**Product**
A drive-by-wire outdoor robot chassis with Ackermann (car-type) steering and a closed weather body.

**Who needs it**
- We supply robot builders. They add their own computer and payload for patrol and delivery on yards, paths and campus roads.
- They want a base that they can command by 2.4 GHz remote or over CAN.

**Performance**
- Payload 500 kg on the deck
- 5 km/h, 15 km per charge, 3 h running
- 48 V system, 2.15 kW of drive and steering power in total
- Climbs 15° loaded and 20° empty
- Holds on 15° loaded, unpowered, facing either way
- Turns within a 2.5 m radius, body included

**Size and mass**
- At most 1.75 m long and 1.5 m high
- At most 1.2 m wide, with the wheels at full lock
- At most 350 kg empty
- At least 100 mm ground clearance, standing loaded

**Environment**
- Rain and dust to IP54, water 150 mm deep, kerbs and broken paving

**Must fit**
- Customers' payload frames: twelve M8 threads, 200 mm apart in two rows 600 mm apart
- Fleet wheels: 450 × 100 mm tyres, four M10 studs on a 100 mm circle, 58 mm pilot

**Use and service**
- A screen on one side and lights on both
- Charging and user connections reachable from outside
- A stop control on the body that cuts both drives
- Battery and electronics come out from above, with the axles left in place
- A dead vehicle can be released and towed

**Volume and maker**
- 120 a year
- The maker is a vehicle and machinery shop with machining, sheet metal, welding, plastics forming and coating. Its suppliers cover castings, forgings, mouldings, gears, springs, heat treatment, rubber and circuit boards.

**Design reasoning**

**What 800 kg on a slope asks for**

I take 300 kg for the vehicle, so it weighs 800 kg loaded and puts about 2 kN on each wheel. For kerbs I use three times that, 6 kN. On 15° the slope takes 800 × 9.81 × sin 15° × 0.225 m = 457 N·m at the rear axle. Rolling resistance at 2% adds 34, which makes 491 N·m. Empty on 20° needs about 240 N·m. At 5 km/h a 450 mm tyre turns at about 60 rpm.

**One motor, or one per wheel**

At full lock the rear wheels run on radii of about 1.86 and 1.08 m, so a solid axle would scrub. Two geared motors would solve that, but they need two controllers and two brakes. I choose one 2 kW motor and a bought bevel differential rated at 700 N·m.

The motor gives 12.7 N·m at 1500 rpm, so the ratio is 25:1. In one stage, a 17-tooth pinion of module 2 would need a gear 850 mm across. Two stages of 17 to 85 teeth fit in a case that reaches 95 mm below the axle. They give 300 N·m rated and 600 peak. At peak the final teeth carry 600 / 0.085 = 7.1 kN over 26 mm of face, so gears and pinions are hobbed from 16MnCr5 and case-hardened, with bores and bearing seats ground afterwards. Each half shaft takes 300 N·m, or 98 MPa at its 25 mm neck, in 42CrMo4. The wheel's load, 36 mm outside the bearing, also bends it; that is still to be worked out.

A spring-applied 23 N·m brake on the motor's tail holds 575 N·m at the axle. Its hand lever and a tow eye at each end are meant to let a dead vehicle be moved.

**Steering without bump steer**

A servo on each kingpin would leave the wheel angles to software. One rack with two tie rods keeps them matched mechanically. The gear rides on the front beam, so suspension travel does not pull on the tie rods.

I estimate 120 N·m for both loaded tyres at a standstill, still to be tested. At full lock the levers shrink to 56 mm on the inner wheel and 107 mm on the outer. The rack then needs 60/0.056 + 60/0.107, about 1.63 kN. A 150 W servo through a 100:1 planetary reducer gives 43 N·m at a pinion of 17 mm radius. Less a tenth for friction, that is 2.3 kN. The driver's current limit caps the pinion at 54 N·m, below the reducer's 72 and the coupling's 130 peak.

The inner wheel turns 32° and the outer 25.6°. True Ackermann geometry asks for 21.9° outside, so the tyres scrub a little at full lock.

**Keeping four wheels on broken ground**

Axles bolted to a stiff frame would lift a wheel. Independent suspension would need jointed shafts at the driven wheels. Rigid axles keep the half shafts straight. Two lower links, one upper link and a lateral rod take away four freedoms and leave heave and roll.

The springs have 6.5 coils of 11 mm wire, 84 N/mm. Loaded, each carries about 1.7 kN and is squeezed 20 mm. At the bump stop it gives 54 × 84 = 4.5 kN. Empty, it is squeezed only 5.4 mm, of which 4 mm remains at full droop. That leaves little more than 1 mm of rebound, so the empty vehicle can lift a wheel. This stays open: it needs softer springs and dampers with more droop before release.

The axle tubes are 50 × 5 mm S355. With 6 kN at the wheel, 145 mm outside the damper, they see 870 N·m and 120 MPa.

**A deck above moving tyres**

A tyre at full bump reaches 495 mm, and about 510 when the axle also rolls to its stops. The liner over it tops out at 540, the outriggers start at 542, and the deck's top lies at 586. The electronics hang between the rails, and the 22 kg pack stands low, in a tray on the lower cross tubes.

The rails are 60 × 40 × 3 mm tube. Half the payload midway between the dampers gives 2450 N × 720 mm / 4 = 441 N·m. That is about 54 MPa at the nearest rivet-nut hole, and 162 at three times the load. A 40 mm high tube would reach about 300 MPa there and yield, as S235 does at 235.

The front posts take the links' push from a kerb 342 mm below the rail. Gussets reaching 300 mm down lead it into the rail.

**A body that lifts off**

A one-piece shell would be 1180 mm deep and would have to come off for every service. I split it at 590 mm into a skirt and a hood. The hood drops over four pins, unevenly spaced so that it fits one way only, and four screws hold it from outside. Two steel hoops carry its roof on foam pads.

Both shells are thermoformed ABS, 5 mm thick, with 1.1° of draft and routed openings. The hood is a deep draw: its area is about three times its footprint. The starting sheet must be far thicker than 5 mm, and the first pulls must prove the wall.

**Processes for 120 a year**

The frame is sawn tube and laser-cut plate, welded in a jig and powder coated, with rivet nuts set afterwards. Axle seats are machined after welding, because heat moves them. The gear case halves are milled from aluminium, with bearing seats and dowel holes cut in one set-up. Castings would need patterns and still need that machining.

**Power, heat and leads**

Fifteen kilometres at 157 N of rolling resistance takes 0.65 kWh. With drive losses and 100 W of electronics for 3 h, I expect about 1.1 kWh. The bought 48 V, 40 Ah pack holds 1.9.

The stop button's two contacts drop the contactor and close the brake, while logic stays on. The traction controller sits over a 150 × 100 mm gap pad, 8 mm thick when squeezed. At an assumed 100 W the pad adds 18 K between panel and box floor. The rise from there to the outside air must still be calculated. The front leads run in clips along the left rail, and slack loops lead to both axles. Every lead leaves the box by a bulkhead plug.

**Assembly and service**

Weld and coat the frame, build both axles on the bench, then hang them on links and dampers. Fit the deck, the closed electronics box and the battery, then the hatch. Impact bars, liners, hoops, skirt, hood and wheels follow.

For service, lift the hood, undo six hatch screws, and take battery or box out upward. The battery's four screws are reached from below. The hatch lies between the two payload rows, so a payload that spans it must come off first.

**Check against the brief**

- **Payload:** rails, springs and axle tubes carry it by calculation when it sits centrally. The deck sheet, the welds and an off-centre payload are to be tested with a loaded kerb run.
- **Speed:** 5.1 km/h on the tyres' full radius. Loaded tyres roll on a slightly smaller one, which can use up that margin; to be tested. If it falls short, the ratio must drop below 25:1.
- **Voltage and power:** met; 48 V, 2.15 kW.
- **Range and running time:** about 1.1 of 1.9 kWh; to be tested.
- **Climbing:** 20° empty is within rated torque. Both slopes are for driving up forwards; in reverse the unloaded rear wheels would slip. 15° loaded needs 491 N·m, inside the peak but above the rated 300, so how long it can last is to be tested. The buyer has yet to say how long such slopes are; the motor may have to grow, and the brief's 2.15 kW with it. Rated torque alone carries it up about 8.6°.
- **Holding on 15°:** met nose up, with 575 N·m of brake against the slope's 457; missed nose down. Only the rear wheels are braked, and they unload when they stand uphill. With grip 0.7 and the centre of gravity at about 0.67 m, it holds about 12°. Before release, the front wheels must get spring-applied brakes with a hand release, at the price of more parts in the steered hubs. On 15° the rear wheels' grip holds 1.33 of the 2.03 kN, so each front brake must hold at least 80 N·m. Only 26 mm lies between the knuckle and the hub's flange, so the brake's type and place, its hand release and its supply through the stop loop have to be worked out. The model still lacks these front brakes. A loaded test must show that they hold nose down on 15° and don't pitch the vehicle over in a stop; until then, it must face uphill, parked or driven, on slopes over 6°, half of what the rear wheels hold.
- **Turning radius:** met; about 2.2 m at the outer front corner.
- **Size:** met; 1.55 m long over the antenna, 1.33 m high, about 1.04 m wide over the turned tyres.
- **Mass:** 300 kg estimated; to be weighed.
- **Ground clearance:** 130 mm under the gear case, which leaves 30 mm for tyre squash; to be tested at the chosen pressure. The skirt dips to about 105 mm at full bump.
- **IP54 and 150 mm of water:** to be tested. The brake body's underside is at 194 mm; the gear case dips in and relies on its seals.
- **Kerbs and broken paving:** not shown. Empty, a wheel can lift until the springs and dampers are changed as said above. The buyer must name the kerb height; the torque to mount it and its push on links, posts and axle tubes can then be worked out.
- **Payload threads and wheels:** met; twelve M8, 200 mm apart in rows 600 mm apart; 450 × 100 mm tyres, four M10 studs on 100 mm, 58 mm pilot.
- **Control, screen, lights, outside connections and stop:** provided; the stop loop is to be tested.
- **Removal from above:** met, with the payload limit named above; the box, 354 mm wide, passes the rails, 360 mm apart, and the 781 × 430 mm opening. The pack is smaller.
- **Release and towing:** lever and eyes are provided. The front wheels must turn the dead servo back through 100:1 to follow a tow, so that is to be tested. If they don't follow, the steering needs a hand release, which isn't in the model yet.

design.py (build123d, millimetres) builds the pieces and their assembly, and ends with product, the parts list, where each made piece names the folder of its shop programs. Its other words: bodies: what moves as one, the first standing still; joins: how the copies of a body hold; joints: a tree, each at 0 in the pose drawn; stops: copies that meet at the end of a range; loops: pins that close a linkage; couples: gears, screws, belts and cables; rolls: how it runs on the floor; springs: their two ends; cables: drawn only; order: each copy with the way it comes from, and how far; show: about six seconds of the product at work; along: threaded on before the wire is fixed; bends: pressed aside as the other moves; carries: the load of its use; yearly: how many are made in a year; spec: the ratings, loads, sizes and flows of such a product; drives: what moves each axis; tools: tool points with their payload. Part 1 of 5:

FILE: design.py
"""Drive-by-wire chassis: Ackermann front axle, driven rear axle, hood and skirt. The front is toward -x."""

import collections
import contextlib
import functools
import math

from build123d import *


# ---- Axes
X, Y, Z = Vector(1, 0, 0), Vector(0, 1, 0), Vector(0, 0, 1)
WHEELBASE, TRACK, TYRE_D, TYRE_W = 720, 780, 450, 100
AXLE_X, AXLE_Z, WHEEL_Y = WHEELBASE / 2, TYRE_D / 2, TRACK / 2
LOCK = 32  # of the inner wheel
BUMP, DROOP = 45, 5

SHELL, DRAFT = 5, 1.1  # the shells' upright walls lean by the forming tool's draft
SEAM_Z, SEAL_T, SEAL_FREE, SEAL_W = 590, 2, 3, 5
HOOD_X, HOOD_Y, ROOF_Z = 752, 442, 1330
CROWN, CROWN_Y, EDGE_R = 15, 350, 90  # roof and ends fall by CROWN at CROWN_Y
TAIL_R, BROW_R, NOSE_R, NOSE_Z = 170, 240, 2200, 545
SKIRT_X, SKIRT_Y, SKIRT_Z = HOOD_X, HOOD_Y, 150
ARCH_R, BAND_W, BAND_H, BAND_SLOPE, SILL_Z = 275, 40, 7, 17, 236
BUMPER_H, BUMPER_Z, BUMPER_TOP_Y, BUMPER_FOOT_Y, BUMPER_R, BUMPER_SLOPE = 10, 405, 250, 300, 80, 17
BLEND_R = 40
LIP_W, LIP_T, LIP_Z = 10, 3, AXLE_Z + 10  # a rib behind each arch's edge, raised clear of the steered tyre
LINER_R, LINER_T, LINER_Z, LINER_Y, LINER_W = 290, 3, 250, 356, 140  # clear of the tyres at full lock, bump and roll
LIGHT_X, LIGHT_Z, LIGHT_SLANT, LIGHT_T, CUT_R = (-496, 464), (598, 638), 70, 6, 2.5
LIGHT_PLAY = 0.8  # of a diffuser in its slot; it sits on the slot's lower edge, and methacrylate adhesive fills the rest
WINDOW, WINDOW_AT, PANE_T = (330, 220), (-12, 1052), 4
SCREEN_FRAME, SCREEN_FRAME_T, SCREEN_LEDGE, SCREEN_SCREWS = (390, 280), 5, 6, (366, 200)
PORT_Z, PORT_Y, SIDE_PORT_X, PORT_HOLE, PORT_FLANGE_T = 745, 108, 400, 50, 6
LARGE_PORT, SMALL_PORT = (100, 82, 84), (85, 68, 70)  # flange, screw pitch, cap
PLUG_X, PLUG_Z, PLUG_D = -560, (668, 1075), 10
ANTENNA_AT, BUTTON_AT, ANTENNA_HOLE, BUTTON_HOLE = (-24, 495), (44, 502), 6.5, 22
KEY_SWITCH_AT = (60, 500)  # in the skirt's front
NOSE_SCREW_Y, NOSE_SCREW_Z = 150, 630
HOOD_RAIL_X, HOOD_RAIL_W, HOOD_RAIL_T, HOOD_RAIL_SLOTS = (-520, 490), 32, 6, (14, 20)  # behind the strand under each light bar
GLUE, BED, GRIP = 0.1, 3, 0.3  # cement between plastics; elastic adhesive between metal and plastic; how far rubber plugs and cuffs are pressed in
WASHER_FREE, WASHER_T = 2, 1.5  # the rubber under ports, antenna and button, free and squeezed

# ---- Wheels: 12 inch bead seat, four M10 studs on a 100 circle
BEAD_R, RIM_R, RIM_W, BEAD_W = 152.4, 167.5, 84, 64
SPOKES, SPOKE_BOW, STUD_PCD, PILOT_D = 24, 8, 100, 58
WHEEL_FACE, WHEEL_PAD, CAP_D, CAP_Y, CAP_FACETS = 392, 14, 62, 445, 12
VALVE_ANGLE, VALVE_LEAN, VALVE_L = 21.5, 30, 30

# ---- Frame
TUBE, RAIL_H, WALL, TUBE_R = 40, 60, 3, 4
DECK_T, DECK_GAP, DECK_SEAL, LOAD_X, LOAD_Y = 4, 10, (13, 14), range(-500, 501, 200), 300
HATCH_X, HATCH_W, HATCH_GAP, HATCH_SEAL, HATCH_SCREW_X, HAND_HOLE, HAND_HOLE_X = (-135, 640), 424, 3, 4, (-100, 250, 600), 50, -60  # over battery and electronics
DECK_Z = 582
DECK_TOP = DECK_Z + DECK_T
RAIL_Y, RAIL_Z, FRAME_Z, END_X = 200, DECK_Z - RAIL_H / 2, 160, 670
RAIL_L, SPAN, ARM_L = 2 * END_X + TUBE, 2 * RAIL_Y - TUBE, 190
POST_L, LOW_Z = DECK_Z - RAIL_H - FRAME_Z, FRAME_Z + TUBE / 2
BAY_X = (-110, 50)  # posts of the battery bay
SILL_L = BAY_X[1] - BAY_X[0] - TUBE
OUTRIGGER_X, GUSSET, GUSSET_TOE = (-END_X, -AXLE_X, 0, AXLE_X, END_X), (130, 300), 10
LINER_ARM_X = AXLE_X - LINER_R - TUBE / 2
VENT_D = 5
CLIP_X = (0, -170, -460)
TOW_EYE_T, TOW_EYE_W, TOW_EYE_REACH, TOW_EYE_R, TOW_EYE_HOLE = 6, 70, 46, 26, 28
LINER_SCREW_Y = (LINER_Y - 30, LINER_Y + 30)
SKIRT_SCREW_X, SKIRT_SCREW_Y = (-600, -200, 200, 600), 400
PIN_D, PIN_H, PIN_TIP, PIN_SPIGOT = 10, 25, (4, 11), (6, 6)  # the tip and the spigot by diameter and length
HOOD_PIN_X, HOOD_PIN_Y, BATTERY_PINS = (-430, 330), 417, [(0, -80), (0, 50)]  # uneven, so that hood and pack go on one way only
SLOT_L = 12  # the shells grow 2 mm more than the frame in the sun
BRACKET_T, BRACKET_R, BRACKET_H, BRACKET_TAIL, BRACKET_W, STAY_W = 3, 4, 40, 12, 56, 130
HOOD_BRACKET_W, HOOD_BRACKET_REACH, CLIP_HOLE, CLIP_LEAF = 30, 35, 9, 0.6
SILL_BLOCK, SILL_BLOCK_Y, INSERT_D, INSERT_L = (30, 20), 432, 7, 12  # it passes the deck's edge when the skirt is lifted
HOOP_X, HOOP_Y, HOOP_Z, HOOP_R, HOOP_TUBE, HOOP_WALL = 300, 365, 1300, 70, 20, 2
HOOP_FOOT, HOOP_FOOT_PITCH, ROOF_PAD_T = (80, 40, 4), 56, 15.5  # the pad is 20 thick before the roof presses it
BAR_D, BAR_WALL, BAR_Z, BAR_Y, BAR_R, BAR_BEND, BAR_END = 30, 2, 255, 280, 90, 25, 70
BAR_PLATE, BAR_PITCH = (40, 100, 5), 70
BATTERY, BATTERY_X, BATTERY_SCREW_PITCH = (146, 300, 300), -50, (50, 240)
TRAY_T, TRAY_H, TRAY_L, TRAY_W = 2, 25, 200, 310

# ---- Suspension, with x and z measured from the axle's centre
AXLE_TUBE, AXLE_WALL = 50, 5
LUG_T, LUG_REACH, EYE_R, EYE_HOLE = 5, 25, 16, 12.2
BALL_L, FORK_GAP, BOLT_L, BOLT_THREAD, BOLT_WASHER_T = 20, 20.3, 60, 30, 2.5  # forks are welded on a spacer, drilled in line and left bare inside
LINK_L, LINK_D, LINK_SETBACK, LINK_TAP = 220, 20, 30, 28
LINK_X = -TUBE / 2 - LUG_REACH
LOWER_Z, UPPER_Z, LATERAL_Z = LOW_Z - AXLE_Z, 105, 175
TOWER_Y = LINK_L - RAIL_Y + TUBE + 2 * LUG_REACH
TOWER_TOP = LATERAL_Z + TUBE / 2 + 5
DROP_L = DECK_Z - RAIL_H - AXLE_Z - LATERAL_Z + TUBE / 2 + 5
DAMPER_X, DAMPER_Y, DAMPER_L, PLATE_R = -72, 245, 250, 36  # as far out as the steered tyre allows
DAMPER_ARM_L = DAMPER_Y - RAIL_Y - TUBE / 2 + 25
DAMPER_Z = DECK_Z - RAIL_H - LUG_REACH - DAMPER_L - AXLE_Z
SPRING_WIRE, SPRING_D, SPRING_COILS, SPRING_SEAT, SPRING_L, SPRING_FREE = 11, 65, 6.5, 50, 165, 174  # 84 N/mm
DAMPER_TOP = 150

# ---- Rear drive, with lengths along the axle from its middle
PINION_TEETH, WHEEL_TEETH, FIRST_MODULE, FINAL_MODULE, BACKLASH = 17, 85, 1.25, 2, 0.1
COUNTER_X = FINAL_MODULE * (PINION_TEETH + WHEEL_TEETH) / 2
INPUT_X = COUNTER_X + FIRST_MODULE * (PINION_TEETH + WHEEL_TEETH) / 2
GEAR_TILT = 15
CASE_R, CASE_NOSE_R, CASE_WALL, CASE_T, CASE_DEPTH, CASE_BORE = 95, 75, 6, 49, 25, 92
BOSS_R, BOSS_OUT, BOSS_BLEND, DOWEL_D, DOWEL_L = 9, 2, 12, 6, 20
DOWEL_SLOT = (1, 0.04)  # a pair's second dowel stands in a slot that points at the first: its play along and across
BEARING_Z, DIFF_SEAT, END_PLAY, CASE_TAPS = CASE_DEPTH + 1, (44, 58), 0.2, {6: 14, 8: 16}
INPUT_SEAL, MOTOR_SPIGOT, MOTOR_PCD, MOTOR_L, MOTOR_FLANGE_T = (15, 30, 7), (80, 3), 130, 180, 12
BRAKE_D, BRAKE_L, BRAKE_PCD, ENCODER_PITCH = 148, 55, 132, 48
RELEASE_ANGLE, RELEASE_L, RELEASE_Z = 60, 150, 32  # the brake's hand lever points down and back, under the tail
OIL_R, FLANGE_PCD, RING_PCD, DIFF_D = 78, 112, 104, 84
DIFF_BEARING, COUNTER_BEARING, INPUT_BEARING, AXLE_BEARING = (35, 62, 14), (20, 47, 14), (15, 35, 11), (30, 62, 16)
AXLE_TUBE_Y, AXLE_BEARING_Y, HUB_SEAL, HUB_SEAL_Y = (66, 340), 346, (40, 62, 7), 367
SIDE_SPLINE, HUB_SPLINE, SPLINE_ANGLE, SPLINE_PLAY = (28, 1, 26), (30, 1.25, 22), 20, 0.04  # JIS D 2001, flank fit: nominal diameter, module, teeth
SIDE_SPLINE_D, HUB_SPLINE_D = (nominal - 0.2 * module for nominal, module, _ in (SIDE_SPLINE, HUB_SPLINE))
HUB_SPLINE_Y = 378
HUB_D, HUB_FLANGE_Y, HUB_NUT_Y, HUB_WASHER_T = 124, 382, 404, 6
# Keys to DIN 6885: width, height, length, depth in the shaft, middle along the shaft
GEAR_KEY, MOTOR_KEY, PINION_KEY = (8, 7, 16, 4, 15.5), (5, 5, 20, 3, 65), (5, 5, 20, 3, 44.5)
BRAKE_KEY, REDUCER_KEY, SERVO_KEY = (6, 6, 20, 3.5, MOTOR_L + 15), (*PINION_KEY[:4], -15.5), (*PINION_KEY[:4], -15.5)
# Turned pieces: rows of diameter, from, to
RING_RIM, RING_WEB, RING_RECESS = (-22, 4), (-13, -4), 150
RING_GEAR = [(FINAL_MODULE * (WHEEL_TEETH + 2), *RING_RIM)]
RING_GEAR_BORE = [(RING_RECESS, RING_RIM[0], RING_WEB[0]), (DIFF_D + 0.03, *RING_WEB), (RING_RECESS, RING_WEB[1], RING_RIM[1])]
FIRST_GEAR = [(42, 5, 7), (FIRST_MODULE * (WHEEL_TEETH + 2), 7, 23), (42, 23, 24)]
FIRST_GEAR_BORE = [(25, 5, 24)]
COUNTERSHAFT = [(20.01, -40, -BEARING_Z), (25, -BEARING_Z, -23), (FINAL_MODULE * (PINION_TEETH + 2), -23, 5), (25.04, 5, BEARING_Z), (20.01, BEARING_Z, 40)]
INPUT_SHAFT = [(15.01, -37, -BEARING_Z), (18, -BEARING_Z, 6), (FIRST_MODULE * (PINION_TEETH + 2), 6, 24), (18, 24, BEARING_Z), (15.01, BEARING_Z, 50), (13.98, 50, 79)]
HALF_SHAFT = [(SIDE_SPLINE_D, 12, 36), (25, 36, 62), (28, 62, 340), (36, 340, AXLE_BEARING_Y), (30.01, AXLE_BEARING_Y, 362), (29.98, 362, 367), (26.5, 367, HUB_SPLINE_Y), (HUB_SPLINE_D, HUB_SPLINE_Y, HUB_NUT_Y - 1), (16, HUB_NUT_Y - 1, 424)]
TUBE_FLANGE = [(CASE_BORE - 0.04, DIFF_SEAT[0], CASE_T), (130, CASE_T, 61), (76, 61, 80)]
TUBE_FLANGE_BORE = [(DIFF_BEARING[1], DIFF_SEAT[0], DIFF_SEAT[1] + END_PLAY / 2), (54, DIFF_SEAT[1] + END_PLAY / 2, 60), (40, 60, AXLE_TUBE_Y[0]), (AXLE_TUBE + 0.2, AXLE_TUBE_Y[0], 80)]
BEARING_HOUSING = [(74, 324, 374)]
BEARING_HOUSING_BORE = [(AXLE_TUBE + 0.2, 324, AXLE_TUBE_Y[1]), (42, AXLE_TUBE_Y[1], 344), (54, 344, AXLE_BEARING_Y), (62, AXLE_BEARING_Y, 374)]
CLIP_GROOVE = (65, 362, 364.15)  # DIN 472, 62 x 2
REAR_HUB = [(HUB_SEAL[0], 362, 377), (56, 377, HUB_FLANGE_Y), (HUB_D, HUB_FLANGE_Y, WHEEL_FACE), (PILOT_D - 0.05, WHEEL_FACE, HUB_NUT_Y)]
REAR_HUB_BORE = [(HUB_SPLINE[0], 362, HUB_SPLINE_Y - 1), (HUB_SPLINE[0] - 2 * HUB_SPLINE[1], HUB_SPLINE_Y - 1, HUB_NUT_Y)]

# ---- Front axle and steering
KINGPIN_Y, KINGPIN_D, BEAM_Y = 320, 20, 282
BEAM_EYE_H, BEAM_EYE_W, BEAM_EYE_R, BEAM_SOCKET = 70, 62, 20, 8
THRUST, BUSH = (20, 35, 10), (20, 23, 20)
KNUCKLE_W, KNUCKLE_WEB, KNUCKLE_Z, KNUCKLE_GAP, KNUCKLE_R = 50, (22, 36), (-73, 64), (-45, 36.1), 3
EAR_Y = -34
SPINDLE_SCREWS, ARM_SCREWS = (34, 63), [(-15, 25), (15, 25), (0, -22)]
ARM_R, ARM_T, ARM_DOWEL_D, ARM_DOWELS = 110, 10, 8, [(-17, -20), (17, -20)]
ARM_ANGLE = math.radians(20)  # arm and tie rod stay 30 degrees short of dead centre at full lock
ARM_END = (ARM_R * math.cos(ARM_ANGLE), -ARM_R * math.sin(ARM_ANGLE))
INNER_TAPER, OUTER_TAPER, FRONT_SEAL = (25, 47, 15), (20, 42, 15), (30, 47, 7)
KINGPIN, KINGPIN_FLAT, KINGPIN_NOTCH, ARM_TAP = [(KINGPIN_D - 0.03, -66, 58)], 8, 11, 17
DRAW_KEY_HOLE, DRAW_KEY_Y, DRAW_KEY_TAPER, DRAW_KEY_WASHER_T = 12, -13, 3, 4
DRAW_KEY = [(DRAW_KEY_HOLE - 0.1, -28, 18), (8, 18, 47)]
SPINDLE = [(24.97, 346, 356), (92, 356, 364), (30, 364, 373), (24.99, 373, 391), (19.99, 391, 407), (16, 407, 425)]
SPLIT_PIN_D, SPLIT_PIN_Y, CASTLE_H, CASTLE_BODY, CASTLE_D, CASTLE_SLOT = 4, 420.5, 13, 7, 22, 4.5  # ISO 1234 pin, DIN 937 nut
GREASE_CAP_D, GREASE_CAP_T, GREASE_CAP_Y = 42.07, 0.8, (407, 428)
FRONT_HUB = [(56, 365, HUB_FLANGE_Y), (HUB_D, HUB_FLANGE_Y, WHEEL_FACE), (PILOT_D - 0.05, WHEEL_FACE, 405), (52, 405, 414)]
FRONT_HUB_BORE = [(46.98, 365, 388), (41, 388, 391), (37, 391, 393), (41.98, 393, 414)]  # seat and shoulder of the 32005X cup, shoulder and seat of the 32004X cup
RACK_X, RACK_Y, RACK_D, RACK_WAY_D, RACK_MODULE, RACK_GAPS = 85, 155, 25, 30, 2, 19
RACK_PITCH_H, RACK_FLAT_H, RACK_BACK_H, RACK_FLAT_Y, RACK_END, RACK_LAND_Y = 8, 8, 10, 137, 169, 66
BALL_Z = KNUCKLE_Z[1] + ARM_T + BALL_L / 2
RACK_Z = BALL_Z - BALL_L / 2 - RACK_FLAT_H
PINION_H = RACK_PITCH_H + RACK_MODULE * PINION_TEETH / 2
TIE_ROD_L = math.hypot(ARM_END[0] - RACK_X, KINGPIN_Y + ARM_END[1] - RACK_Y)
ARM_AT_LOCK = ARM_ANGLE + math.radians(LOCK)
RACK_TRAVEL = RACK_Y - KINGPIN_Y + ARM_R * math.sin(ARM_AT_LOCK) + math.sqrt(TIE_ROD_L**2 - (RACK_X - ARM_R * math.cos(ARM_AT_LOCK)) ** 2)
OUTER_LOCK = 25.6  # of the outer wheel
HOUSING_FACE, HOUSING_BACK, HOUSING_W, HOUSING_FOOT, HOUSING_TOP, HOUSING_SCREWS = 31, 36, 84, 50, 42, (40, 44)  # about the pinion's axis
PINION_FRONT_BEARING, PINION_REAR_BEARING = (17, 40, 12), INPUT_BEARING
PINION_BEARING_Z, HOUSING_TAPS = 15, {3: 7, 5: 10, 6: 12}
STEERING_PINION = [(7.98, -54, -36.5), (15.01, -36.5, -PINION_BEARING_Z), (19, -PINION_BEARING_Z, -12), (RACK_MODULE * (PINION_TEETH + 2), -12, 12), (22, 12, PINION_BEARING_Z), (17.01, PINION_BEARING_Z, 33), (15.98, 33, 56)]
RACK_BUSH, RACK_BUSH_BORE = [(RACK_WAY_D + 0.07, 22, HOUSING_W / 2), (44, HOUSING_W / 2, 54)], [(RACK_D + 0.1, 22, 54)]
COLLAR_D, COLLAR_L, COLLAR_SCREW_X = 45, 15, 17.5
COLLAR_Y, BELLOWS_Y = RACK_BUSH[1][2] + RACK_TRAVEL + 1, (44, 135)  # the collars stop the rack 1 degree past the lock
RACK_GROOVE = (23.9, COLLAR_Y + COLLAR_L, COLLAR_Y + COLLAR_L + 1.3)  # DIN 471, 25 x 1.2, behind each collar
SLIPPER_D, SLIPPER_PLAY, SLIPPER_SLOT, SLIPPER_HOLE = 20, 0.04, (3, 3), 38
SLIPPER = [(SLIPPER_D, -29, -2), (18, -2, 0)]  # it bears on the rack's flat back, against rolling and out of mesh
BELL_NOSE = PINION_BEARING_Z + PINION_FRONT_BEARING[2] + END_PLAY
BELL, BELL_BORE, BELL_PCD = [(39.96, BELL_NOSE, HOUSING_FACE), (80, HOUSING_FACE, 96)], [(34, BELL_NOSE, 33), (50, 33, 96)], 70
REDUCER_L, REDUCER_RATIO, REDUCER_FLANGE_T, SERVO_L, SERVO_PCD = 85, 100, 7, 115, 70
PAD_T, PAD_W, SADDLE_Y, SADDLE_R = 6, 92, 34, 35
PAD_Z = RACK_Z + PINION_H - HOUSING_FOOT - PAD_T
PAD_X = (-12, RACK_X + HOUSING_BACK)

# ---- Electronics
BOX_X, BOX_W, BOX_Z, BOX_T, BOX_R, BOX_FLANGE, BOX_EAR, BOX_GAP = (130, 570), 310, (478, 572), 2, 2, 22, 32, 0.3
BOX_L, BOX_H, BOX_MID = BOX_X[1] - BOX_X[0], BOX_Z[1] - BOX_Z[0], sum(BOX_X) / 2
BOX_STUD_PITCH, BOX_STUD_HOLE, LEDGE = (BOX_L + 2 * BOX_FLANGE, BOX_W + BOX_FLANGE), 8, (30, 26, 6)
LID_T, GASKET_FREE, GASKET_T, LID_SCREW_X, LID_SCREW_Y, LID_SCREW_OUT, LID_CORNER, SEALANT_LEG = 3, 3, 2, (-150, -50, 50, 150), (-100, 0, 100), 14, 24, 14
# Bulkhead connectors: thread, hole, and the nut's flats and height
BULKHEADS = {"Signal plug": (16, 16.2, 22, 5), "Power plug": (20, 20.2, 26, 6), "Outlet plug": (25, 25.2, 32, 6), "Antenna plug": (6.35, ANTENNA_HOLE, 9, 3)}
BULKHEAD_IN, BULKHEAD_OUT, FRONT_ROW, UPPER_ROW, LOWER_ROW = 16, 35, 528, 540, 506
BOX_PLUGS = {  # kind, end of the box, y, z; no two of a kind have the same coding
    "plus": ("Power plug", -1, 62, FRONT_ROW), "minus": ("Power plug", -1, 20, FRONT_ROW), "battery": ("Signal plug", -1, -20, FRONT_ROW),
    "angle": ("Signal plug", -1, -55, FRONT_ROW), "servo power": ("Signal plug", -1, -90, FRONT_ROW), "servo encoder": ("Signal plug", -1, -125, FRONT_ROW),
    "U": ("Power plug", 1, 122, UPPER_ROW), "V": ("Power plug", 1, 82, UPPER_ROW), "W": ("Power plug", 1, 42, UPPER_ROW),
    "Hall": ("Signal plug", 1, 102, LOWER_ROW), "encoder": ("Signal plug", 1, 62, LOWER_ROW), "brake": ("Signal plug", 1, 4, UPPER_ROW),
    "stop": ("Signal plug", 1, -30, UPPER_ROW), "hood": ("Signal plug", 1, -130, UPPER_ROW), "outlets": ("Outlet plug", 1, -105, LOWER_ROW), "antenna": ("Antenna plug", 1, -70, UPPER_ROW),
}
DECK_PLUGS = {"hood": ("Signal plug", (712, -170)), "outlets": ("Outlet plug", (712, -125))}
PANEL, PANEL_SCREWS, STANDOFF_L, STANDOFF_D = (400, 296, 5), (380, 276), 10, 7.1
PANEL_Z = BOX_Z[0] + STANDOFF_L + PANEL[2]
# Units on the panel: centre x, y; length, width, height; screws (x, y) through a thin foot; sockets by side and the two other coordinates
UNIT_FOOT_T, SOCKET_W, SOCKET_H, POST_D, POST_H, POST_TAP, MAIN_UNIT_H = 3, 12, 6, 14, 4, 12, 55
UNITS = {
    "Traction controller": ((410, 78), (160, 128, MAIN_UNIT_H), [(x, y) for x in (-87, 87) for y in (-32, 32)],
                            {"Hall": (X, 14, 19), "encoder": (X, -12, 19), "steering": (-X, -12, 44), "converter": (-X, 6, 44), "outlets": (-Y, 60, 44), "board": (-Y, -30, 44)}),
    "Fuse holder": ((200, 118), (60, 30, MAIN_UNIT_H), [(0, -21), (0, 21)], {"precharge": (-Y, -14, 38), "converter": (-Y, 10, 46), "outlets": (-Y, 23, 46)}),
    "Contactor": ((282, 118), (50, 36, MAIN_UNIT_H), [(-14, 24), (14, 24)], {"precharge": (-Y, -14, 46), "coil": (-Y, 14, 46)}),
    "Precharge resistor": ((205, 58), (50, 16, 16), [(-31, 0), (31, 0)], {"in": (Z, -17, 0), "out": (Z, 17, 0)}),
    "Precharge relay": ((280, 52), (46, 30, 24), [(0, -21), (0, 21)], {"in": (Z, -15, -6), "out": (Z, -12, 7), "coil": (Z, 14, 0)}),
    "Converter": ((230, -8), (96, 62, 30), [(-55, 0), (55, 0)], {"plus": (Z, -22, 12), "minus": (Z, 30, 18), "loop": (Z, 0, -20), "out": (Z, 30, -8)}),
    "Steering driver": ((235, -96), (110, 76, 34), [(-62, 0), (62, 0)], {"supply": (Z, 44, 22), "board": (Z, 44, -8), "power": (Z, 10, 6), "encoder": (Z, 10, -24)}),
    "User converter": ((355, -124), (60, 36, 26), [(-37, 0), (37, 0)], {"in": (Z, -20, 0), "out": (Z, 20, -8)}),
    "Receiver": ((445, -124), (46, 30, 26), [(-30, 0), (30, 0)], {"board": (Z, -13, 4), "antenna": (Z, 13, 4)}),
    "Outlet fuse block": ((505, -50), (36, 28, 26), [(-25, 0), (25, 0)], {"plus": (Z, -8, -5), "minus": (Z, 8, 5), "out": (-Y, 0, 13)}),
}
BUSBAR_PITCH, BUSBAR_W, BUSBAR_T = 50, 16, 3
POSTS = {  # M6 terminals of the 100 A circuit: unit, x, y
    "plus": ("Fuse holder", -20, 0), "fused": ("Fuse holder", 18, 0), "supply": ("Contactor", -14, 0), "load": ("Contactor", 14, 0), "bus": ("Traction controller", -64, 40),
    "minus": ("Traction controller", -64, -50), "U": ("Traction controller", 58, 40), "V": ("Traction controller", 58, 0), "W": ("Traction controller", 58, -40),
}
BOARD, BOARD_AT, BOARD_SCREWS, BOARD_HOLE, BOARD_LIFT = (130, 100, 1.6), (390, -48), (120, 90), 3.2, 8
BOARD_PLUGS = {"24 V": (-47, 42), "contactor": (-30, 42), "precharge": (-15, 42), "drive": (2, 42), "brake": (20, 42), "stop": (42, 42),
               "servo": (-44, -42), "angle": (-26, -42), "battery": (-9, -42), "receiver": (7, -42), "pilot": (22, -42), "hood": (42, -42)}

# ---- Standard parts, by thread
PITCH = {3: 0.5, 4: 0.7, 5: 0.8, 6: 1, 8: 1.25, 10: 1.5, 12: 1.75}
TAP_DRILL = {3: 2.5, 4: 3.3, 5: 4.2, 6: 5, 8: 6.8, 10: 8.5, 12: 10.2}
CLEAR = {3: 3.4, 4: 4.5, 5: 5.5, 6: 6.6, 8: 9, 10: 11, 12: 13}
CAP_HEAD = {3: (5.5, 2.5), 4: (7, 3), 5: (8.5, 4), 6: (10, 5), 8: (13, 6)}  # diameter, socket
BUTTON_HEAD = {4: (7.6, 2.2, 2.5), 5: (9.5, 2.75, 3), 6: (10.5, 3.3, 4)}  # diameter, height, socket
RIVET_NUT = {6: (9, 11.5, 14, 6.5), 8: (11, 13.5, 17, 8)}  # hole, sunk head, length as set, thread
HEXAGON = {5: 8, 6: 10, 8: 13, 10: 16, 12: 18, 16: 24, 20: 30}
CHAMFER, FINE_PITCH = 0.5, 1.5

CUT = Mode.SUBTRACT
STANDING, HANGING = (Align.CENTER, Align.CENTER, Align.MIN), (Align.CENTER, Align.CENTER, Align.MAX)
SIDES = (-1, 1)
LEAN = math.tan(math.radians(DRAFT))


# ======== Sketches and features that several pieces use
def at(origin, z=Z, x=None):
    """A place: its origin, where its z points and, if it matters, its x."""
    z = Vector(z).normalized()
    x = Vector(x) if x is not None else Y if abs(z.X) > 0.9 else X
    return Location(Plane(origin, x - z * x.dot(z), z))


def polar(r, degrees, centre=(0, 0)):
    return (centre[0] + r * math.cos(math.radians(degrees)), centre[1] + r * math.sin(math.radians(degrees)))


def bolt_circle(pcd, count, start=0, centre=(0, 0)):
    return [polar(pcd / 2, start + 360 * k / count, centre) for k in range(count)]


def four(pitch_x, pitch_y):
    return [(i * pitch_x / 2, j * pitch_y / 2) for i in SIDES for j in SIDES]


def bar(d, z0, z1, spots=((0, 0),), mode=Mode.ADD):
    """Upright cylinders from z0 to z1."""
    with Locations(*[(x, y, z0) for x, y in spots]):
        Cylinder(d / 2, z1 - z0, align=STANDING, mode=mode)


def block(xs, ys, zs, mode=Mode.ADD):
    with Locations((sum(xs) / 2, sum(ys) / 2, sum(zs) / 2)):
        Box(abs(xs[1] - xs[0]), abs(ys[1] - ys[0]), abs(zs[1] - zs[0]), mode=mode)


def drilled(d, depth, *places):
    with Locations(*places):
        Cylinder(d / 2, depth, align=HANGING, mode=CUT)


def blind(d, depth, *places):
    """Holes that end in a 140 degree drill point."""
    tip = d / 2 / math.tan(math.radians(70))
    drilled(d, depth, *places)
    with Locations(*[place * Pos(0, 0, -depth) for place in places]):
        Cone(0, d / 2, tip, align=HANGING, mode=CUT)


def tap_drill_depth(m, depth):
    return depth + 2 * PITCH[m]


def tapped(m, depth, *places):
    blind(TAP_DRILL[m], tap_drill_depth(m, depth), *places)
    drilled(m, depth, *places)


def countersunk(d, mouth, depth, *places):
    drilled(d, depth, *places)
    with Locations(*places):
        Cone(d / 2, mouth / 2, (mouth - d) / 2, align=HANGING, mode=CUT)


def slots(length, width, spots, turn=0):
    """Slots along x, or turned from it; round holes if they are no longer than wide."""
    with BuildSketch(mode=Mode.PRIVATE) as shape:
        with Locations(*spots):
            if length > width:
                SlotOverall(length, width, rotation=turn)
            else:
                Circle(width / 2)
    return shape.sketch


def dowel_slot(d, spot):
    return slots(d + DOWEL_SLOT[0], d + DOWEL_SLOT[1], [spot])


def revolved(*points):
    with BuildSketch(Plane.XZ, mode=Mode.PRIVATE) as section:
        Polygon(*points, align=None)
    return section.sketch


def outline(rows, bore=False, edge=CHAMFER):
    """Radius and height along turned steps, with a chamfer on each edge that stands out."""
    way, points = (1 if bore else -1), []
    for k, (d, z0, z1) in enumerate(rows):
        for neighbour, z, inward in ((k - 1, z0, 1), (k + 1, z1, -1)):
            step = way * (rows[neighbour][0] - d) / 2 if 0 <= neighbour < len(rows) else math.inf
            size = min(step if step < edge + 0.4 else edge, (z1 - z0) / 2)
            points += [(d / 2 + way * size, z), (d / 2, z + inward * size)][::inward] if size > 0.2 else [(d / 2, z)]
    return [p for p, q in zip(points, [None, *points]) if q is None or math.dist(p, q) > 1e-6]


def turned(rows, bore=None, edge=CHAMFER):
    inside = outline(bore, True, edge) if bore else [(0, rows[0][1]), (0, rows[-1][2])]
    return revolved(*outline(rows, edge=edge), *inside[::-1])


def belt(*circles):
    """The face inside a belt laid anticlockwise round circles (x, y, r)."""
    pairs = list(zip(circles, circles[1:] + circles[:1]))
    leave = [math.degrees(math.atan2(b[1] - a[1], b[0] - a[0]) - math.acos((a[2] - b[2]) / math.dist(a[:2], b[:2]))) for a, b in pairs]
    with BuildSketch(mode=Mode.PRIVATE) as face:
        with BuildLine():
            for k, (a, b) in enumerate(pairs):
                CenterArc(a[:2], a[2], leave[k - 1], (leave[k] - leave[k - 1]) % 360)
                Line(polar(a[2], leave[k], a), polar(b[2], leave[k], b))
        make_face()
    return face.sketch


def corners():
    """The vertices at which the outline of the sketch in hand has a kink."""
    def ways(v):
        return [e.tangent_at(t) for e in edges() for t in (0, 1) if (e.position_at(t) - Vector(v)).length < 1e-4]
    return [v for v in vertices() if len(w := ways(v)) == 2 and abs(w[0].dot(w[1])) < 0.999]


def involute(count, pitch_r, angle, thickness, root, tip, first=0):
    """Involute teeth, one of them so many degrees from +x; thickness is on the pitch circle."""
    pressure = math.radians(angle)
    base = pitch_r * math.cos(pressure)
    foot = max(base, root)

    def half(r):
        roll = math.acos(min(base / r, 1))
        return math.degrees(thickness / (2 * pitch_r) + math.tan(pressure) - pressure - math.tan(roll) + roll)

    with BuildSketch(mode=Mode.PRIVATE) as gear:
        with BuildLine():
            for k in range(count):
                a = first + 360 * k / count
                for side in SIDES:
                    ThreePointArc(*[polar(r, a + side * half(r)) for r in (foot, (foot + tip) / 2, tip)])
                    if foot > root:
                        Line(polar(root, a + side * half(foot)), polar(foot, a + side * half(foot)))
                ThreePointArc(*[polar(tip, a + side * half(tip)) for side in (-1, 0, 1)])
                ThreePointArc(polar(root, a + half(foot)), polar(root, a + 180 / count), polar(root, a + 360 / count - half(foot)))
        make_face()
    return gear.sketch


def teeth(module, count):
    pitch_r = module * count / 2
    return involute(count, pitch_r, 20, math.pi * module / 2 - BACKLASH, pitch_r - 1.25 * module, pitch_r + module)


def spline_shift(size):
    """In modules."""
    nominal, module, count = size
    return (nominal / module - count - 0.4) / 2


def spline(size, hub=False):
    """The teeth of a shaft to JIS D 2001 before they are topped, or the hole in its hub."""
    nominal, module, count = size
    thickness = module * (math.pi / 2 + 2 * spline_shift(size) * math.tan(math.radians(SPLINE_ANGLE)))
    root, tip = [nominal / 2 - depth * module for depth in ((1, 0) if hub else (1.2, 0))]
    return involute(count, module * count / 2, SPLINE_ANGLE, thickness - (0 if hub else SPLINE_PLAY), root, tip, first=180 / count)


def tooth_gaps(section, row):
    """What the hob takes from one step of a blank."""
    with BuildPart(mode=Mode.PRIVATE) as gaps:
        bar(row[0] + 2, *row[1:])
        extrude(Pos(0, 0, row[1]) * section, row[2] - row[1], dir=Z, mode=CUT)
    return gaps.part


def keyseat(key, d):
    """The round-ended seat of a parallel key in a shaft, on +x."""
    width, _, length, depth, middle = key
    with BuildSketch(Plane.YZ.offset(d / 2 - depth), mode=Mode.PRIVATE) as seat:
        with Locations((0, middle)):
            SlotOverall(length, width, rotation=90)
    extrude(seat.sketch, depth + 1, dir=X, mode=CUT)


def keyway_top(key, d):
    return d / 2 + key[1] - key[3] + 0.3


def keyway(key, d, z0, z1):
    block((0, keyway_top(key, d)), (-key[0] / 2, key[0] / 2), (z0, z1), CUT)


def hexagon(across, z0, z1, mode=Mode.ADD):
    with BuildSketch(Plane.XY.offset(z0), mode=Mode.PRIVATE) as flats:
        RegularPolygon(across / 2, 6, major_radius=False)
    extrude(flats.sketch, z1 - z0, mode=mode)


def box_tube(width, height, z0, z1, wall=WALL):
    with BuildSketch(Plane.XY.offset(z0), mode=Mode.PRIVATE) as section:
        RectangleRounded(width, height, TUBE_R)
        RectangleRounded(width - 2 * wall, height - 2 * wall, TUBE_R - wall, mode=CUT)
    extrude(section.sketch, z1 - z0)


def bent(plane, points, thickness, radius):
    """The section of a bent sheet whose middle runs through points."""
    with BuildSketch(plane, mode=Mode.PRIVATE) as section:
        with BuildLine() as middle:
            FilletPolyline(*points, radius=radius + thickness / 2)
        trace(middle.wire(), line_width=thickness)
    return section.sketch


# ======== Shells
def hood_profile(inset, y):
    """The hood seen from the side, at y."""
    inset += CROWN * (y / CROWN_Y) ** 2
    foot, top, nose_r = SEAM_Z - 60, ROOF_Z - inset, NOSE_R - inset
    nose = [(NOSE_R - HOOD_X - math.sqrt(nose_r**2 - (z - NOSE_Z) ** 2), z) for z in (top, (top + foot) / 2, foot)]
    with BuildSketch(Plane.XZ.offset(-y), mode=Mode.PRIVATE) as profile:
        with BuildLine():
            Polyline(nose[2], *[(HOOD_X - inset - (z - SEAM_Z) * LEAN, z) for z in (foot, top)], nose[0])
            ThreePointArc(*nose)
        make_face()
        fillet(vertices().group_by(Axis.Y)[-1].sort_by(Axis.X)[-1], TAIL_R - inset)
        fillet(vertices().group_by(Axis.Y)[-1].sort_by(Axis.X)[0], BROW_R - inset)
    return profile.sketch


@functools.cache
def hood_body(inset, foot):
    with BuildPart(mode=Mode.PRIVATE) as body:
        loft([hood_profile(inset, y) for y in (-HOOD_Y - 12, 0, HOOD_Y + 12)])
        with BuildSketch(Plane.YZ):
            Polygon(*[(s * (HOOD_Y - inset - (z - SEAM_Z) * LEAN), z) for s, z in ((-1, foot), (1, foot), (1, ROOF_Z + 20), (-1, ROOF_Z + 20))], align=None)
        extrude(amount=HOOD_X + 50, both=True, mode=Mode.INTERSECT)
        fillet([e for e in edges() if abs(e.center().Y) > CROWN_Y and e.center().Z > foot + 10], EDGE_R - inset)
    return body.part


def hood_side(side, x, z, depth=0):
    """A place on the hood's flank, its z outward."""
    normal = Vector(0, side, LEAN).normalized()
    return at(Vector(x, side * (HOOD_Y - (z - SEAM_Z) * LEAN), z) - normal * depth, normal, X * -side)


def tail(length, y, z):
    """A place on the rear wall of hood or skirt, its z outward."""
    return at((length - CROWN * (y / CROWN_Y) ** 2 - (z - SEAM_Z) * LEAN, y, z), (1, 2 * CROWN * y / CROWN_Y**2, LEAN), Y)


def nose(y, z):
    """A place on the hood's front wall, its z outward."""
    r = NOSE_R - CROWN * (y / CROWN_Y) ** 2
    return at((NOSE_R - HOOD_X - math.sqrt(r**2 - (z - NOSE_Z) ** 2), y, z), (-1, 2 * CROWN * y / CROWN_Y**2, (z - NOSE_Z) / r), Y)


NOSE_SCREWS = [nose(s * NOSE_SCREW_Y, NOSE_SCREW_Z) for s in SIDES]
PORTS = [(tail(HOOD_X, -PORT_Y, PORT_Z), LARGE_PORT), (tail(HOOD_X, PORT_Y, PORT_Z), SMALL_PORT), (hood_side(1, SIDE_PORT_X, PORT_Z), LARGE_PORT)]
HOOD_HOLES = [
    *[(PORT_HOLE, place) for place, _ in PORTS],
    *[(CLEAR[5], place * Pos(spot)) for place, size in PORTS for spot in four(size[1], size[1])],
    *[(CLEAR[5], place) for place in NOSE_SCREWS],
    *[(PLUG_D, hood_side(1, PLUG_X, z)) for z in PLUG_Z],
]


def light_outline(inset=0):
    with BuildSketch(mode=Mode.PRIVATE) as shape:
        Polygon((LIGHT_X[0], LIGHT_Z[0]), (LIGHT_X[1], LIGHT_Z[0]), (LIGHT_X[1], LIGHT_Z[1]), (LIGHT_X[0] + LIGHT_SLANT, LIGHT_Z[1]), align=None)
        fillet(vertices(), CUT_R)
        if inset:
            offset(amount=-inset)
    return shape.sketch


def window_outline():
    with BuildSketch(mode=Mode.PRIVATE) as shape:
        with Locations(WINDOW_AT):
            RectangleRounded(*WINDOW, CUT_R)
    return shape.sketch


def make_hood():
    with BuildPart() as hood:
        add(hood_body(0, SEAM_Z + SEAL_T))
        add(hood_body(SHELL, SEAM_Z - 10), mode=CUT)
        extrude(Plane.XZ * light_outline(), HOOD_Y + 10, both=True, mode=CUT)
        extrude(Plane.XZ * window_outline(), HOOD_Y + 10, dir=-Y, mode=CUT)
        for d, place in HOOD_HOLES:
            drilled(d, 3 * SHELL, place * Pos(0, 0, SHELL))
    return hood.part


def plan(length, width, inset, z):
    """A shell seen from above at height z: crowned ends, round corners."""
    inset -= (SEAM_Z - z) * LEAN
    x, y = length - inset, width - inset
    fall = CROWN * (y / CROWN_Y) ** 2
    with BuildSketch(Plane.XY.offset(z), mode=Mode.PRIVATE) as shape:
        with BuildLine():
            for s in SIDES:
                ThreePointArc((s * (x - fall), -y), (s * x, 0), (s * (x - fall), y))
                Line((fall - x, s * y), (x - fall, s * y))
        make_face()
        fillet(vertices(), EDGE_R - inset)
    return shape.sketch


def arch(r, foot, centre=AXLE_Z):
    with BuildSketch(mode=Mode.PRIVATE) as shape:
        with BuildLine():
            ThreePointArc((r, centre), (0, centre + r), (-r, centre))
            Polyline((-r, centre), (-r, foot), (r, foot), (r, centre))
        make_face()
    return shape.sketch


def spread(slope, inset, height):
    """How far the flank of a raised panel lies outside its crest, at a height over the crest."""
    return -height / math.tan(math.radians(slope)) - inset / math.sin(math.radians(slope))


def bumper_outline(grow, foot):
    slant = (BUMPER_FOOT_Y - BUMPER_TOP_Y) / (BUMPER_Z - SKIRT_Z)
    half = [(BUMPER_TOP_Y + (BUMPER_Z - z) * slant + grow * math.hypot(1, slant), z) for z in (foot, BUMPER_Z + grow)]
    with BuildSketch(mode=Mode.PRIVATE) as shape:
        Polygon(*half, *[(-y, z) for y, z in half[::-1]], align=None)
        fillet(vertices().group_by(Axis.Y)[-1], BUMPER_R + grow)
    return shape.sketch


BAND_Y = SKIRT_Y + BAND_H + (SEAM_Z - AXLE_Z) * LEAN


def creases(part, most):
    """The edges at which two faces meet at a shallow angle."""
    found = []
    for edge in part.edges():
        normals = [f.normal_at(edge @ 0.5) for f in part.faces() if edge in f.edges()]
        if len(normals) == 2 and 3 < normals[0].get_angle(normals[1]) < most:
            found.append(edge)
    return found


def skirt_wall(length, width, inset, foot):
    return Solid.make_loft([plan(length, width, inset, z).wire() for z in (foot, SEAM_Z - 5)], True)


@functools.cache
def skirt_body(inset, foot, top):
    low = foot - 20
    with BuildPart(mode=Mode.PRIVATE) as bands:
        heights = (3, -BAND_H - 15)
        for x in (-AXLE_X, AXLE_X):
            loft([Plane.XZ.offset(BAND_Y + h) * Pos(x, 0) * arch(ARCH_R + BAND_W + spread(BAND_SLOPE, inset, h), low) for h in heights], ruled=True)
        with BuildSketch(Plane.YZ):
            Polygon(*[(-BAND_Y - h, low) for h in heights], *[(-BAND_Y - h, SILL_Z + spread(BAND_SLOPE, inset, h)) for h in heights[::-1]], align=None)
        extrude(amount=AXLE_X / 2, both=True)
        add(skirt_wall(SKIRT_X - 14, SKIRT_Y + BAND_H, inset, foot), mode=Mode.INTERSECT)
        fillet([e for e in creases(bands.part, 30) if e.center().Y < -SKIRT_Y + 8 and any(f.normal_at(e @ 0.5).Y < -0.999 for f in faces() if e in f.edges())], BLEND_R - inset)
    with BuildPart(mode=Mode.PRIVATE) as bumper:
        crest = SKIRT_X + BUMPER_H - CROWN / 4
        loft([Plane.YZ.offset(crest + h) * bumper_outline(spread(BUMPER_SLOPE, inset, h), low) for h in (15, -BUMPER_H - 16)], ruled=True)
        add(skirt_wall(SKIRT_X + BUMPER_H, SKIRT_Y + 60, inset, foot), mode=Mode.INTERSECT)
        fillet(creases(bumper.part, 30), 2 * BLEND_R - inset)
    with BuildPart(mode=Mode.PRIVATE) as body:
        loft([plan(SKIRT_X, SKIRT_Y, inset, z) for z in (foot, top)], ruled=True)
        add(bumper.part)
        fillet(creases(body.part, 30), BLEND_R + inset)
        for turn in (0, 180):
            add(bands.part, rotation=(0, 0, turn))
    return body.part


SKIRT_SCREWS = [(x, s * SKIRT_SCREW_Y) for x in SKIRT_SCREW_X for s in SIDES]
ANTENNA, BUTTON = tail(SKIRT_X, *ANTENNA_AT), tail(SKIRT_X, *BUTTON_AT)
KEY_SWITCH = Rot(0, 0, 180) * tail(SKIRT_X, *KEY_SWITCH_AT)
SKIRT_HOLES = [(ANTENNA_HOLE, ANTENNA), (BUTTON_HOLE, BUTTON), (BUTTON_HOLE, KEY_SWITCH)]


def make_skirt():
    with BuildPart() as skirt:
        add(skirt_body(0, SKIRT_Z, SEAM_Z))
        add(skirt_body(SHELL, SKIRT_Z - 10, SEAM_Z + 10), mode=CUT)
        for x in (-AXLE_X, AXLE_X):
            extrude(Plane.XZ * Pos(x, 0) * arch(ARCH_R, 0), SKIRT_Y + 30, both=True, mode=CUT)
        for d, place in SKIRT_HOLES:
            drilled(d, 3 * SHELL, place * Pos(0, 0, SHELL))
    return skirt.part


def rolled_arch(r, thickness, width, centre):
    """A strip rolled over a wheel, from the skirt's lower edge and back; r is its inside."""
    extrude(Pos(0, -centre) * arch(r + thickness, SKIRT_Z, centre), width, dir=Z)
    extrude(Pos(0, -centre) * arch(r, 0, centre), width, dir=Z, mode=CUT)


def make_arch_lip():
    with BuildPart() as lip:
        rolled_arch(ARCH_R, LIP_T, LIP_W, LIP_Z)
    return lip.part


LINER_SPOTS = [(LOW_Z - LINER_Z, y - LINER_Y + LINER_W / 2) for y in LINER_SCREW_Y]


def make_wheel_liner():
    with BuildPart() as liner:
        rolled_arch(LINER_R - LINER_T, LINER_T, LINER_W, LINER_Z)
        drilled(CLEAR[6], 2 * LINER_T, *[at((s * LINER_R, *spot), X * s) for s in SIDES for spot in LINER_SPOTS])
    return liner.part


def make_seam_seal():
    with BuildPart() as seal:
        extrude(plan(HOOD_X, HOOD_Y, 0, SEAM_Z), SEAL_FREE, dir=Z)
        extrude(plan(HOOD_X, HOOD_Y, SEAL_W, SEAM_Z), SEAL_FREE, dir=Z, mode=CUT)
    return seal.part

def make_deck_seal():
    """It closes the gap between the skirt and the deck's edge, and is cut back where it passes a bracket; a hollow D-section"""
    width, height = DECK_SEAL
    with BuildPart() as seal:
        for inset, mode in ((SHELL, Mode.ADD), (SHELL + width, CUT)):
            extrude(plan(SKIRT_X, SKIRT_Y, inset, DECK_TOP - height / 2), height / 2, both=True, mode=mode)
        for x, y in SKIRT_SCREWS:
            block((x - BRACKET_W / 2, x + BRACKET_W / 2), [math.copysign(reach, y) for reach in (BRACKET_Y - BRACKET_T, SKIRT_Y)], (DECK_TOP - height, DECK_TOP), CUT)
    return seal.part


HOOD_RAIL_Y = HOOD_Y - SHELL - (SEAL_T + HOOD_RAIL_T) * LEAN - GLUE / 2


def make_hood_rail():
    """It is cemented to the hood at y = 0; its slots take the deck's pins and let the hood grow in the sun."""
    with BuildPart() as hood_rail:
        block(HOOD_RAIL_X, (-HOOD_RAIL_W, 0), (0, HOOD_RAIL_T))
        for x, length in zip(HOOD_PIN_X, HOOD_RAIL_SLOTS):
            extrude(slots(length, PIN_D + 0.5, [(x, HOOD_PIN_Y - HOOD_RAIL_Y)]), HOOD_RAIL_T, dir=Z, mode=CUT)
    return hood_rail.part


def make_light_diffuser():
    with BuildPart() as diffuser:
        extrude(Pos(0, -LIGHT_Z[0] - LIGHT_PLAY / 2) * light_outline(LIGHT_PLAY / 2), LIGHT_T, dir=Z)
    return diffuser.part


LED_X = (LIGHT_X[0] + LIGHT_SLANT, LIGHT_X[1] - 14)


def led_rim(low, high):
    half = (LED_X[1] - LED_X[0]) / 2
    block((-half, half), (-12, 12), (low, high))
    block((2 - half, half - 2), (-9, 9), (max(low, high - 4), high), CUT)


def make_led_strip():
    with BuildPart() as strip:
        led_rim(-10, 0)
    return strip.part


def make_light_bed():
    with BuildPart() as bed:
        led_rim(-BED, 0)
    return bed.part


def make_display_pane():
    with BuildPart() as pane:
        with BuildSketch():
            RectangleRounded(WINDOW[0] - 0.6, WINDOW[1] - 0.6, CUT_R)
        extrude(amount=PANE_T)
    return pane.part


SCREEN = (WINDOW[0] - 2 * SCREEN_LEDGE, WINDOW[1] - 2 * SCREEN_LEDGE)


def screen_border():
    with BuildSketch(mode=Mode.PRIVATE) as shape:
        RectangleRounded(*SCREEN_FRAME, 12)
        RectangleRounded(*SCREEN, 3, mode=CUT)
    return shape.sketch


def make_display_frame():
    with BuildPart() as frame:
        extrude(screen_border(), SCREEN_FRAME_T)
        bar(4, 0, SCREEN_FRAME_T, four(*SCREEN_SCREWS), CUT)
    return frame.part


def make_display_bed():
    with BuildPart() as bed:
        extrude(screen_border(), BED)
    return bed.part


def make_display():
    with BuildPart() as display:
        Box(SCREEN_FRAME[0] - 8, SCREEN_FRAME[1] - 30, 2, align=HANGING)
        Box(SCREEN[0] + 20, SCREEN[1] + 20, 32, align=HANGING)
        Box(SCREEN[0] - 4, SCREEN[1] - 4, SCREEN_FRAME_T - 1, align=STANDING)
        bar(CLEAR[4], -2, 0, four(*SCREEN_SCREWS), CUT)
    return display.part


def port(flange, pitch, cap):
    """A flanged socket under a round cap, hinged on +x and latched on -x."""
    with BuildPart() as socket:
        with BuildSketch():
            RectangleRounded(flange, flange, 9)
        extrude(amount=PORT_FLANGE_T)
        fillet(faces().sort_by(Axis.Z)[-1].edges(), 1.5)
        revolve(revolved((0, -40), (18, -40), (PORT_HOLE / 2 - 0.5, -30), (PORT_HOLE / 2 - 0.5, 1), (cap / 2 - 4, 1), (cap / 2 - 4, 16), (cap / 2, 16), (cap / 2, 27), (cap / 2 - 1, 29), (cap / 2 - 4, 30), (0, 30)), Axis.Z)
        block((cap / 2 - 6, flange / 2 - 1), (-16, 16), (1, 19))
        with Locations(at((flange / 2 - 6, 0, 20), Y)):
            Cylinder(6.5, 38)
        block((-cap / 2 - 9, -cap / 2 + 5), (-10, 10), (17, 26))
        block((-cap / 2 - 5, -cap / 2 + 5), (-8, 8), (1, 18))
        bar(CLEAR[5], 0, PORT_FLANGE_T, four(pitch, pitch), CUT)
    return socket.part


def make_large_port():
    return port(*LARGE_PORT)


def make_small_port():
    return port(*SMALL_PORT)


def make_antenna():
    with BuildPart() as antenna:
        bar(6.35, -12, 0)  # SMA bulkhead, 1/4-36
        bar(10, 0, 31)
        with Locations((0, 0, 32)):
            Sphere(6)
        with Locations(at((0, 0, 32), Y)):
            Cone(5, 4, 88, align=STANDING)
    return antenna.part


SWITCH_BODY, SWITCH_THREAD = 34, 20
SWITCH_BACK = [(0, -SWITCH_BODY), (9, -SWITCH_BODY), (9, -SWITCH_THREAD), (BUTTON_HOLE / 2, -SWITCH_THREAD), (BUTTON_HOLE / 2, 0)]


def make_stop_button():
    with BuildPart() as button:
        hexagon(35, 0, 7)
        revolve(revolved((0, 0), (20, 0), (20, 5), (17, 7), (0, 7)), Axis.Z, mode=Mode.INTERSECT)
        revolve(revolved(*SWITCH_BACK, (15, 0), (15, 15), (13.5, 17), (0, 17)), Axis.Z)
    return button.part


def make_key_switch():
    """With its key drawn out; the lock's barrel is in one with the body"""
    with BuildPart() as switch:
        revolve(revolved(*SWITCH_BACK, (18, 0), (18, 2), (14, 5), (9.5, 5), (9.5, 6), (0, 6)), Axis.Z)
        block((-1, 1), (-4, 4), (0, 6), CUT)
    return switch.part


def hole_plug(d, depth):
    with BuildPart() as plug:
        revolve(revolved((0, -depth), (d / 2 - 0.6, -depth), (d / 2 + GRIP, 1 - depth), (d / 2 + GRIP, 0), (d / 2 + 2, 0), (d / 2 + 1, 1.5), (0, 2)), Axis.Z)
    return plug.part


def bracket_line(reach, rise, lean):
    """The middle of a bracket's sheet: the foot lies on z = 0, and the leg's outer face leans from y = 0 like the shell's wall."""
    half = BRACKET_T / 2
    return [(-reach - BRACKET_TAIL, half), (-half - half * lean, half), (-half - rise * lean, rise)]


def angle_bracket(reach, rise, width, lean, eye=None):
    """eye: the lowest and the highest place of a screw through the leg."""
    with BuildPart() as bracket:
        extrude(bent(Plane.YZ, bracket_line(reach, rise, lean), BRACKET_T, BRACKET_R), width / 2, both=True)
        extrude(slots(SLOT_L, CLEAR[6], [(0, -reach)]), BRACKET_T, dir=Z, mode=CUT)
        if eye:
            face = at((0, -lean * sum(eye) / 2, sum(eye) / 2), (0, 1, lean), Z)
            extrude(face * slots(CLIP_HOLE + eye[1] - eye[0], CLIP_HOLE, [(0, 0)]), BRACKET_T + 1, both=True, mode=CUT)
    return bracket.part


def wall_sag(across):
    """How far a crowned end wall falls behind a flat that touches it so far away."""
    return CROWN * (across / CROWN_Y) ** 2


def inner_screw(place, size):
    """The spot of a rear port's lower inner screw, which also holds the hood."""
    return (-math.copysign(size[1] / 2, place.position.Y), -size[1] / 2)


# The clip nuts against the hood's inside, their x toward the bracket's edge that they grip
NOSE_CLIPS = [place * Pos(0, 0, -SHELL - wall_sag(HOOD_BRACKET_W / 2)) for place in NOSE_SCREWS]
TAIL_CLIPS = [place * Pos(*inner_screw(place, size), -SHELL - wall_sag(size[1] / 2 + 7)) * Rot(0, 0, 180 * (place.position.Y < 0)) for place, size in PORTS[:2]]


def bracket_under(clip):
    """The place of a clip nut's bracket on the deck, the lean of its leg, and the screw's height."""
    face = Plane(clip * Pos(0, 0, -CLIP_LEAF))
    level = Vector(face.z_dir.X, face.z_dir.Y)
    lean, height = face.z_dir.Z / level.length, face.origin.Z - DECK_TOP
    return at(face.origin + (level.normalized() * lean - Z) * height, Z, level.cross(Z)), lean, height


def hood_bracket(clips):
    _, leans, heights = zip(*map(bracket_under, clips))
    return HOOD_BRACKET_REACH, round(max(heights)) + 10, HOOD_BRACKET_W, leans[0], (round(min(heights), 1), round(max(heights), 1))


BRACKET_Y = HOOD_Y - SHELL + (SEAM_Z - DECK_TOP) * LEAN - BED
SKIRT_BRACKET = (BRACKET_Y - SKIRT_SCREW_Y, -BRACKET_H, BRACKET_W, LEAN)
NOSE_BRACKET, TAIL_BRACKET = hood_bracket(NOSE_CLIPS), hood_bracket(TAIL_CLIPS)
BRACKET_BED_W = BRACKET_H - BRACKET_T - BRACKET_R - 1
STAY_Z = FRAME_Z - BRACKET_T
SILL_BLOCK_L = SKIRT_Y + BAND_H - SHELL + (SEAM_Z - FRAME_Z - SILL_BLOCK[1] / 2) * LEAN - GLUE - SILL_BLOCK_Y
SILL_SCREW_Y = SILL_BLOCK_Y + SILL_BLOCK[1] / 2


def make_nose_bracket():
    return angle_bracket(*NOSE_BRACKET)


def make_tail_bracket():
    return angle_bracket(*TAIL_BRACKET)


def make_skirt_bracket():
    return angle_bracket(*SKIRT_BRACKET)


def make_bracket_bed():
    with BuildPart() as bed:
        Box(BRACKET_W, BRACKET_BED_W, BED, align=STANDING)
    return bed.part


def make_clip_nut():
    back, edge = -2 * CLIP_LEAF - BRACKET_T, HOOD_BRACKET_W / 2
    with BuildPart() as clip:
        block((-7, edge + CLIP_LEAF), (-7, 7), (back, 0))
        block((-7, edge), (-7, 7), (back + CLIP_LEAF, -CLIP_LEAF), CUT)
        bar(7, back - 4.5, back)
        bar(5, back - 4.5, -CLIP_LEAF, mode=CUT)
        bar(7, -CLIP_LEAF, 0, mode=CUT)
    return clip.part


def make_sill_block():
    """Its slanted end is cemented to the skirt's sill."""
    width, height = SILL_BLOCK
    with BuildPart() as sill_block:
        with BuildSketch(Plane.YZ):
            Polygon((0, 0), *[(SILL_BLOCK_L + (height / 2 - z) * LEAN, z) for z in (0, height)], (0, height), align=None)
        extrude(amount=width / 2, both=True)
        bar(INSERT_D, 0, height, [(0, SILL_SCREW_Y - SILL_BLOCK_Y)], CUT)
    return sill_block.part


def make_skirt_stay():
    """It is screwed from below to two arms of the frame and two blocks of the skirt, so the skirt lifts off without it."""
    reach = SILL_SCREW_Y - LINER_Y
    with BuildPart() as stay:
        with BuildSketch():
            with Locations((0, (reach + 8 - BRACKET_TAIL) / 2)):
                RectangleRounded(STAY_W, reach + 8 + BRACKET_TAIL, 5)
            for y, turn in ((0, 90), (reach, 0)):
                add(slots(SLOT_L, CLEAR[6], [(s * LINER_ARM_X, y) for s in SIDES], turn), mode=CUT)
        extrude(amount=BRACKET_T)
    return stay.part


def port_gasket(flange, pitch, _):
    with BuildPart() as gasket:
        with BuildSketch():
            RectangleRounded(flange, flange, 9)
        extrude(amount=WASHER_FREE)
        bar(PORT_HOLE, 0, WASHER_FREE, mode=CUT)
        bar(CLEAR[5], 0, WASHER_FREE, four(pitch, pitch), CUT)
    return gasket.part


# ======== Wheels; z points outward from the wheel's middle plane
def make_wheel():
    face, lip, bead, well = WHEEL_FACE - WHEEL_Y, RIM_W / 2, BEAD_W / 2, BEAD_R - 10
    with BuildSketch() as spoke:
        with BuildLine():
            rails = [ThreePointArc((26, s * 1.6), (92, SPOKE_BOW + s * 3.4), (BEAD_R - 3, -5 + s * 2)) for s in SIDES]
            for t in (0, 1):
                Line(rails[0] @ t, rails[1] @ t)
        make_face()
    with BuildPart() as wheel:
        with BuildSketch():
            with PolarLocations(0, SPOKES):
                add(spoke.sketch)
        extrude(amount=lip)
        revolve(revolved((0, 9), (well - 2, 8), (BEAD_R - 2, 18), (BEAD_R - 2, 22), (95, 29), (0, 27)), Axis.Z, mode=Mode.INTERSECT)
        tyre_side = [(RIM_R, lip - 2), (RIM_R, lip - 6), (RIM_R - 3, bead), (BEAD_R, bead), (BEAD_R, 15), (well, 6)]
        open_side = [(well - 5, 9), (BEAD_R - 6, 20), (BEAD_R - 5, bead + 2), (BEAD_R - 2, bead + 6), (RIM_R - 8, bead + 6), (RIM_R - 6, lip), (RIM_R - 2, lip)]
        revolve(revolved(*tyre_side, *[(r, -z) for r, z in (open_side + tyre_side)[::-1]], *open_side), Axis.Z)
        bar(HUB_D, face, face + WHEEL_PAD - 2)
        bar(28, face, face + WHEEL_PAD, bolt_circle(STUD_PCD, 4))
        bar(CAP_D + 8, face, 28)
        bar(26, face + WHEEL_PAD, lip, bolt_circle(STUD_PCD, 4), CUT)
        bar(CLEAR[10], 0, lip, bolt_circle(STUD_PCD, 4), CUT)
        bar(PILOT_D, 0, lip, mode=CUT)
        bar(PILOT_D + 1.2, 19, 22.5, mode=CUT)  # for the cap's barb
        valve = Rot(0, 0, VALVE_ANGLE) * Pos(well, 0, 11) * Rot(0, -VALVE_LEAN, 0)
        with Locations(valve):
            Cone(4, 2.8, VALVE_L - 9, align=STANDING)
        with Locations(valve * Pos(0, 0, VALVE_L - 9)):
            Cylinder(4.5, 9, align=STANDING)
    return wheel.part
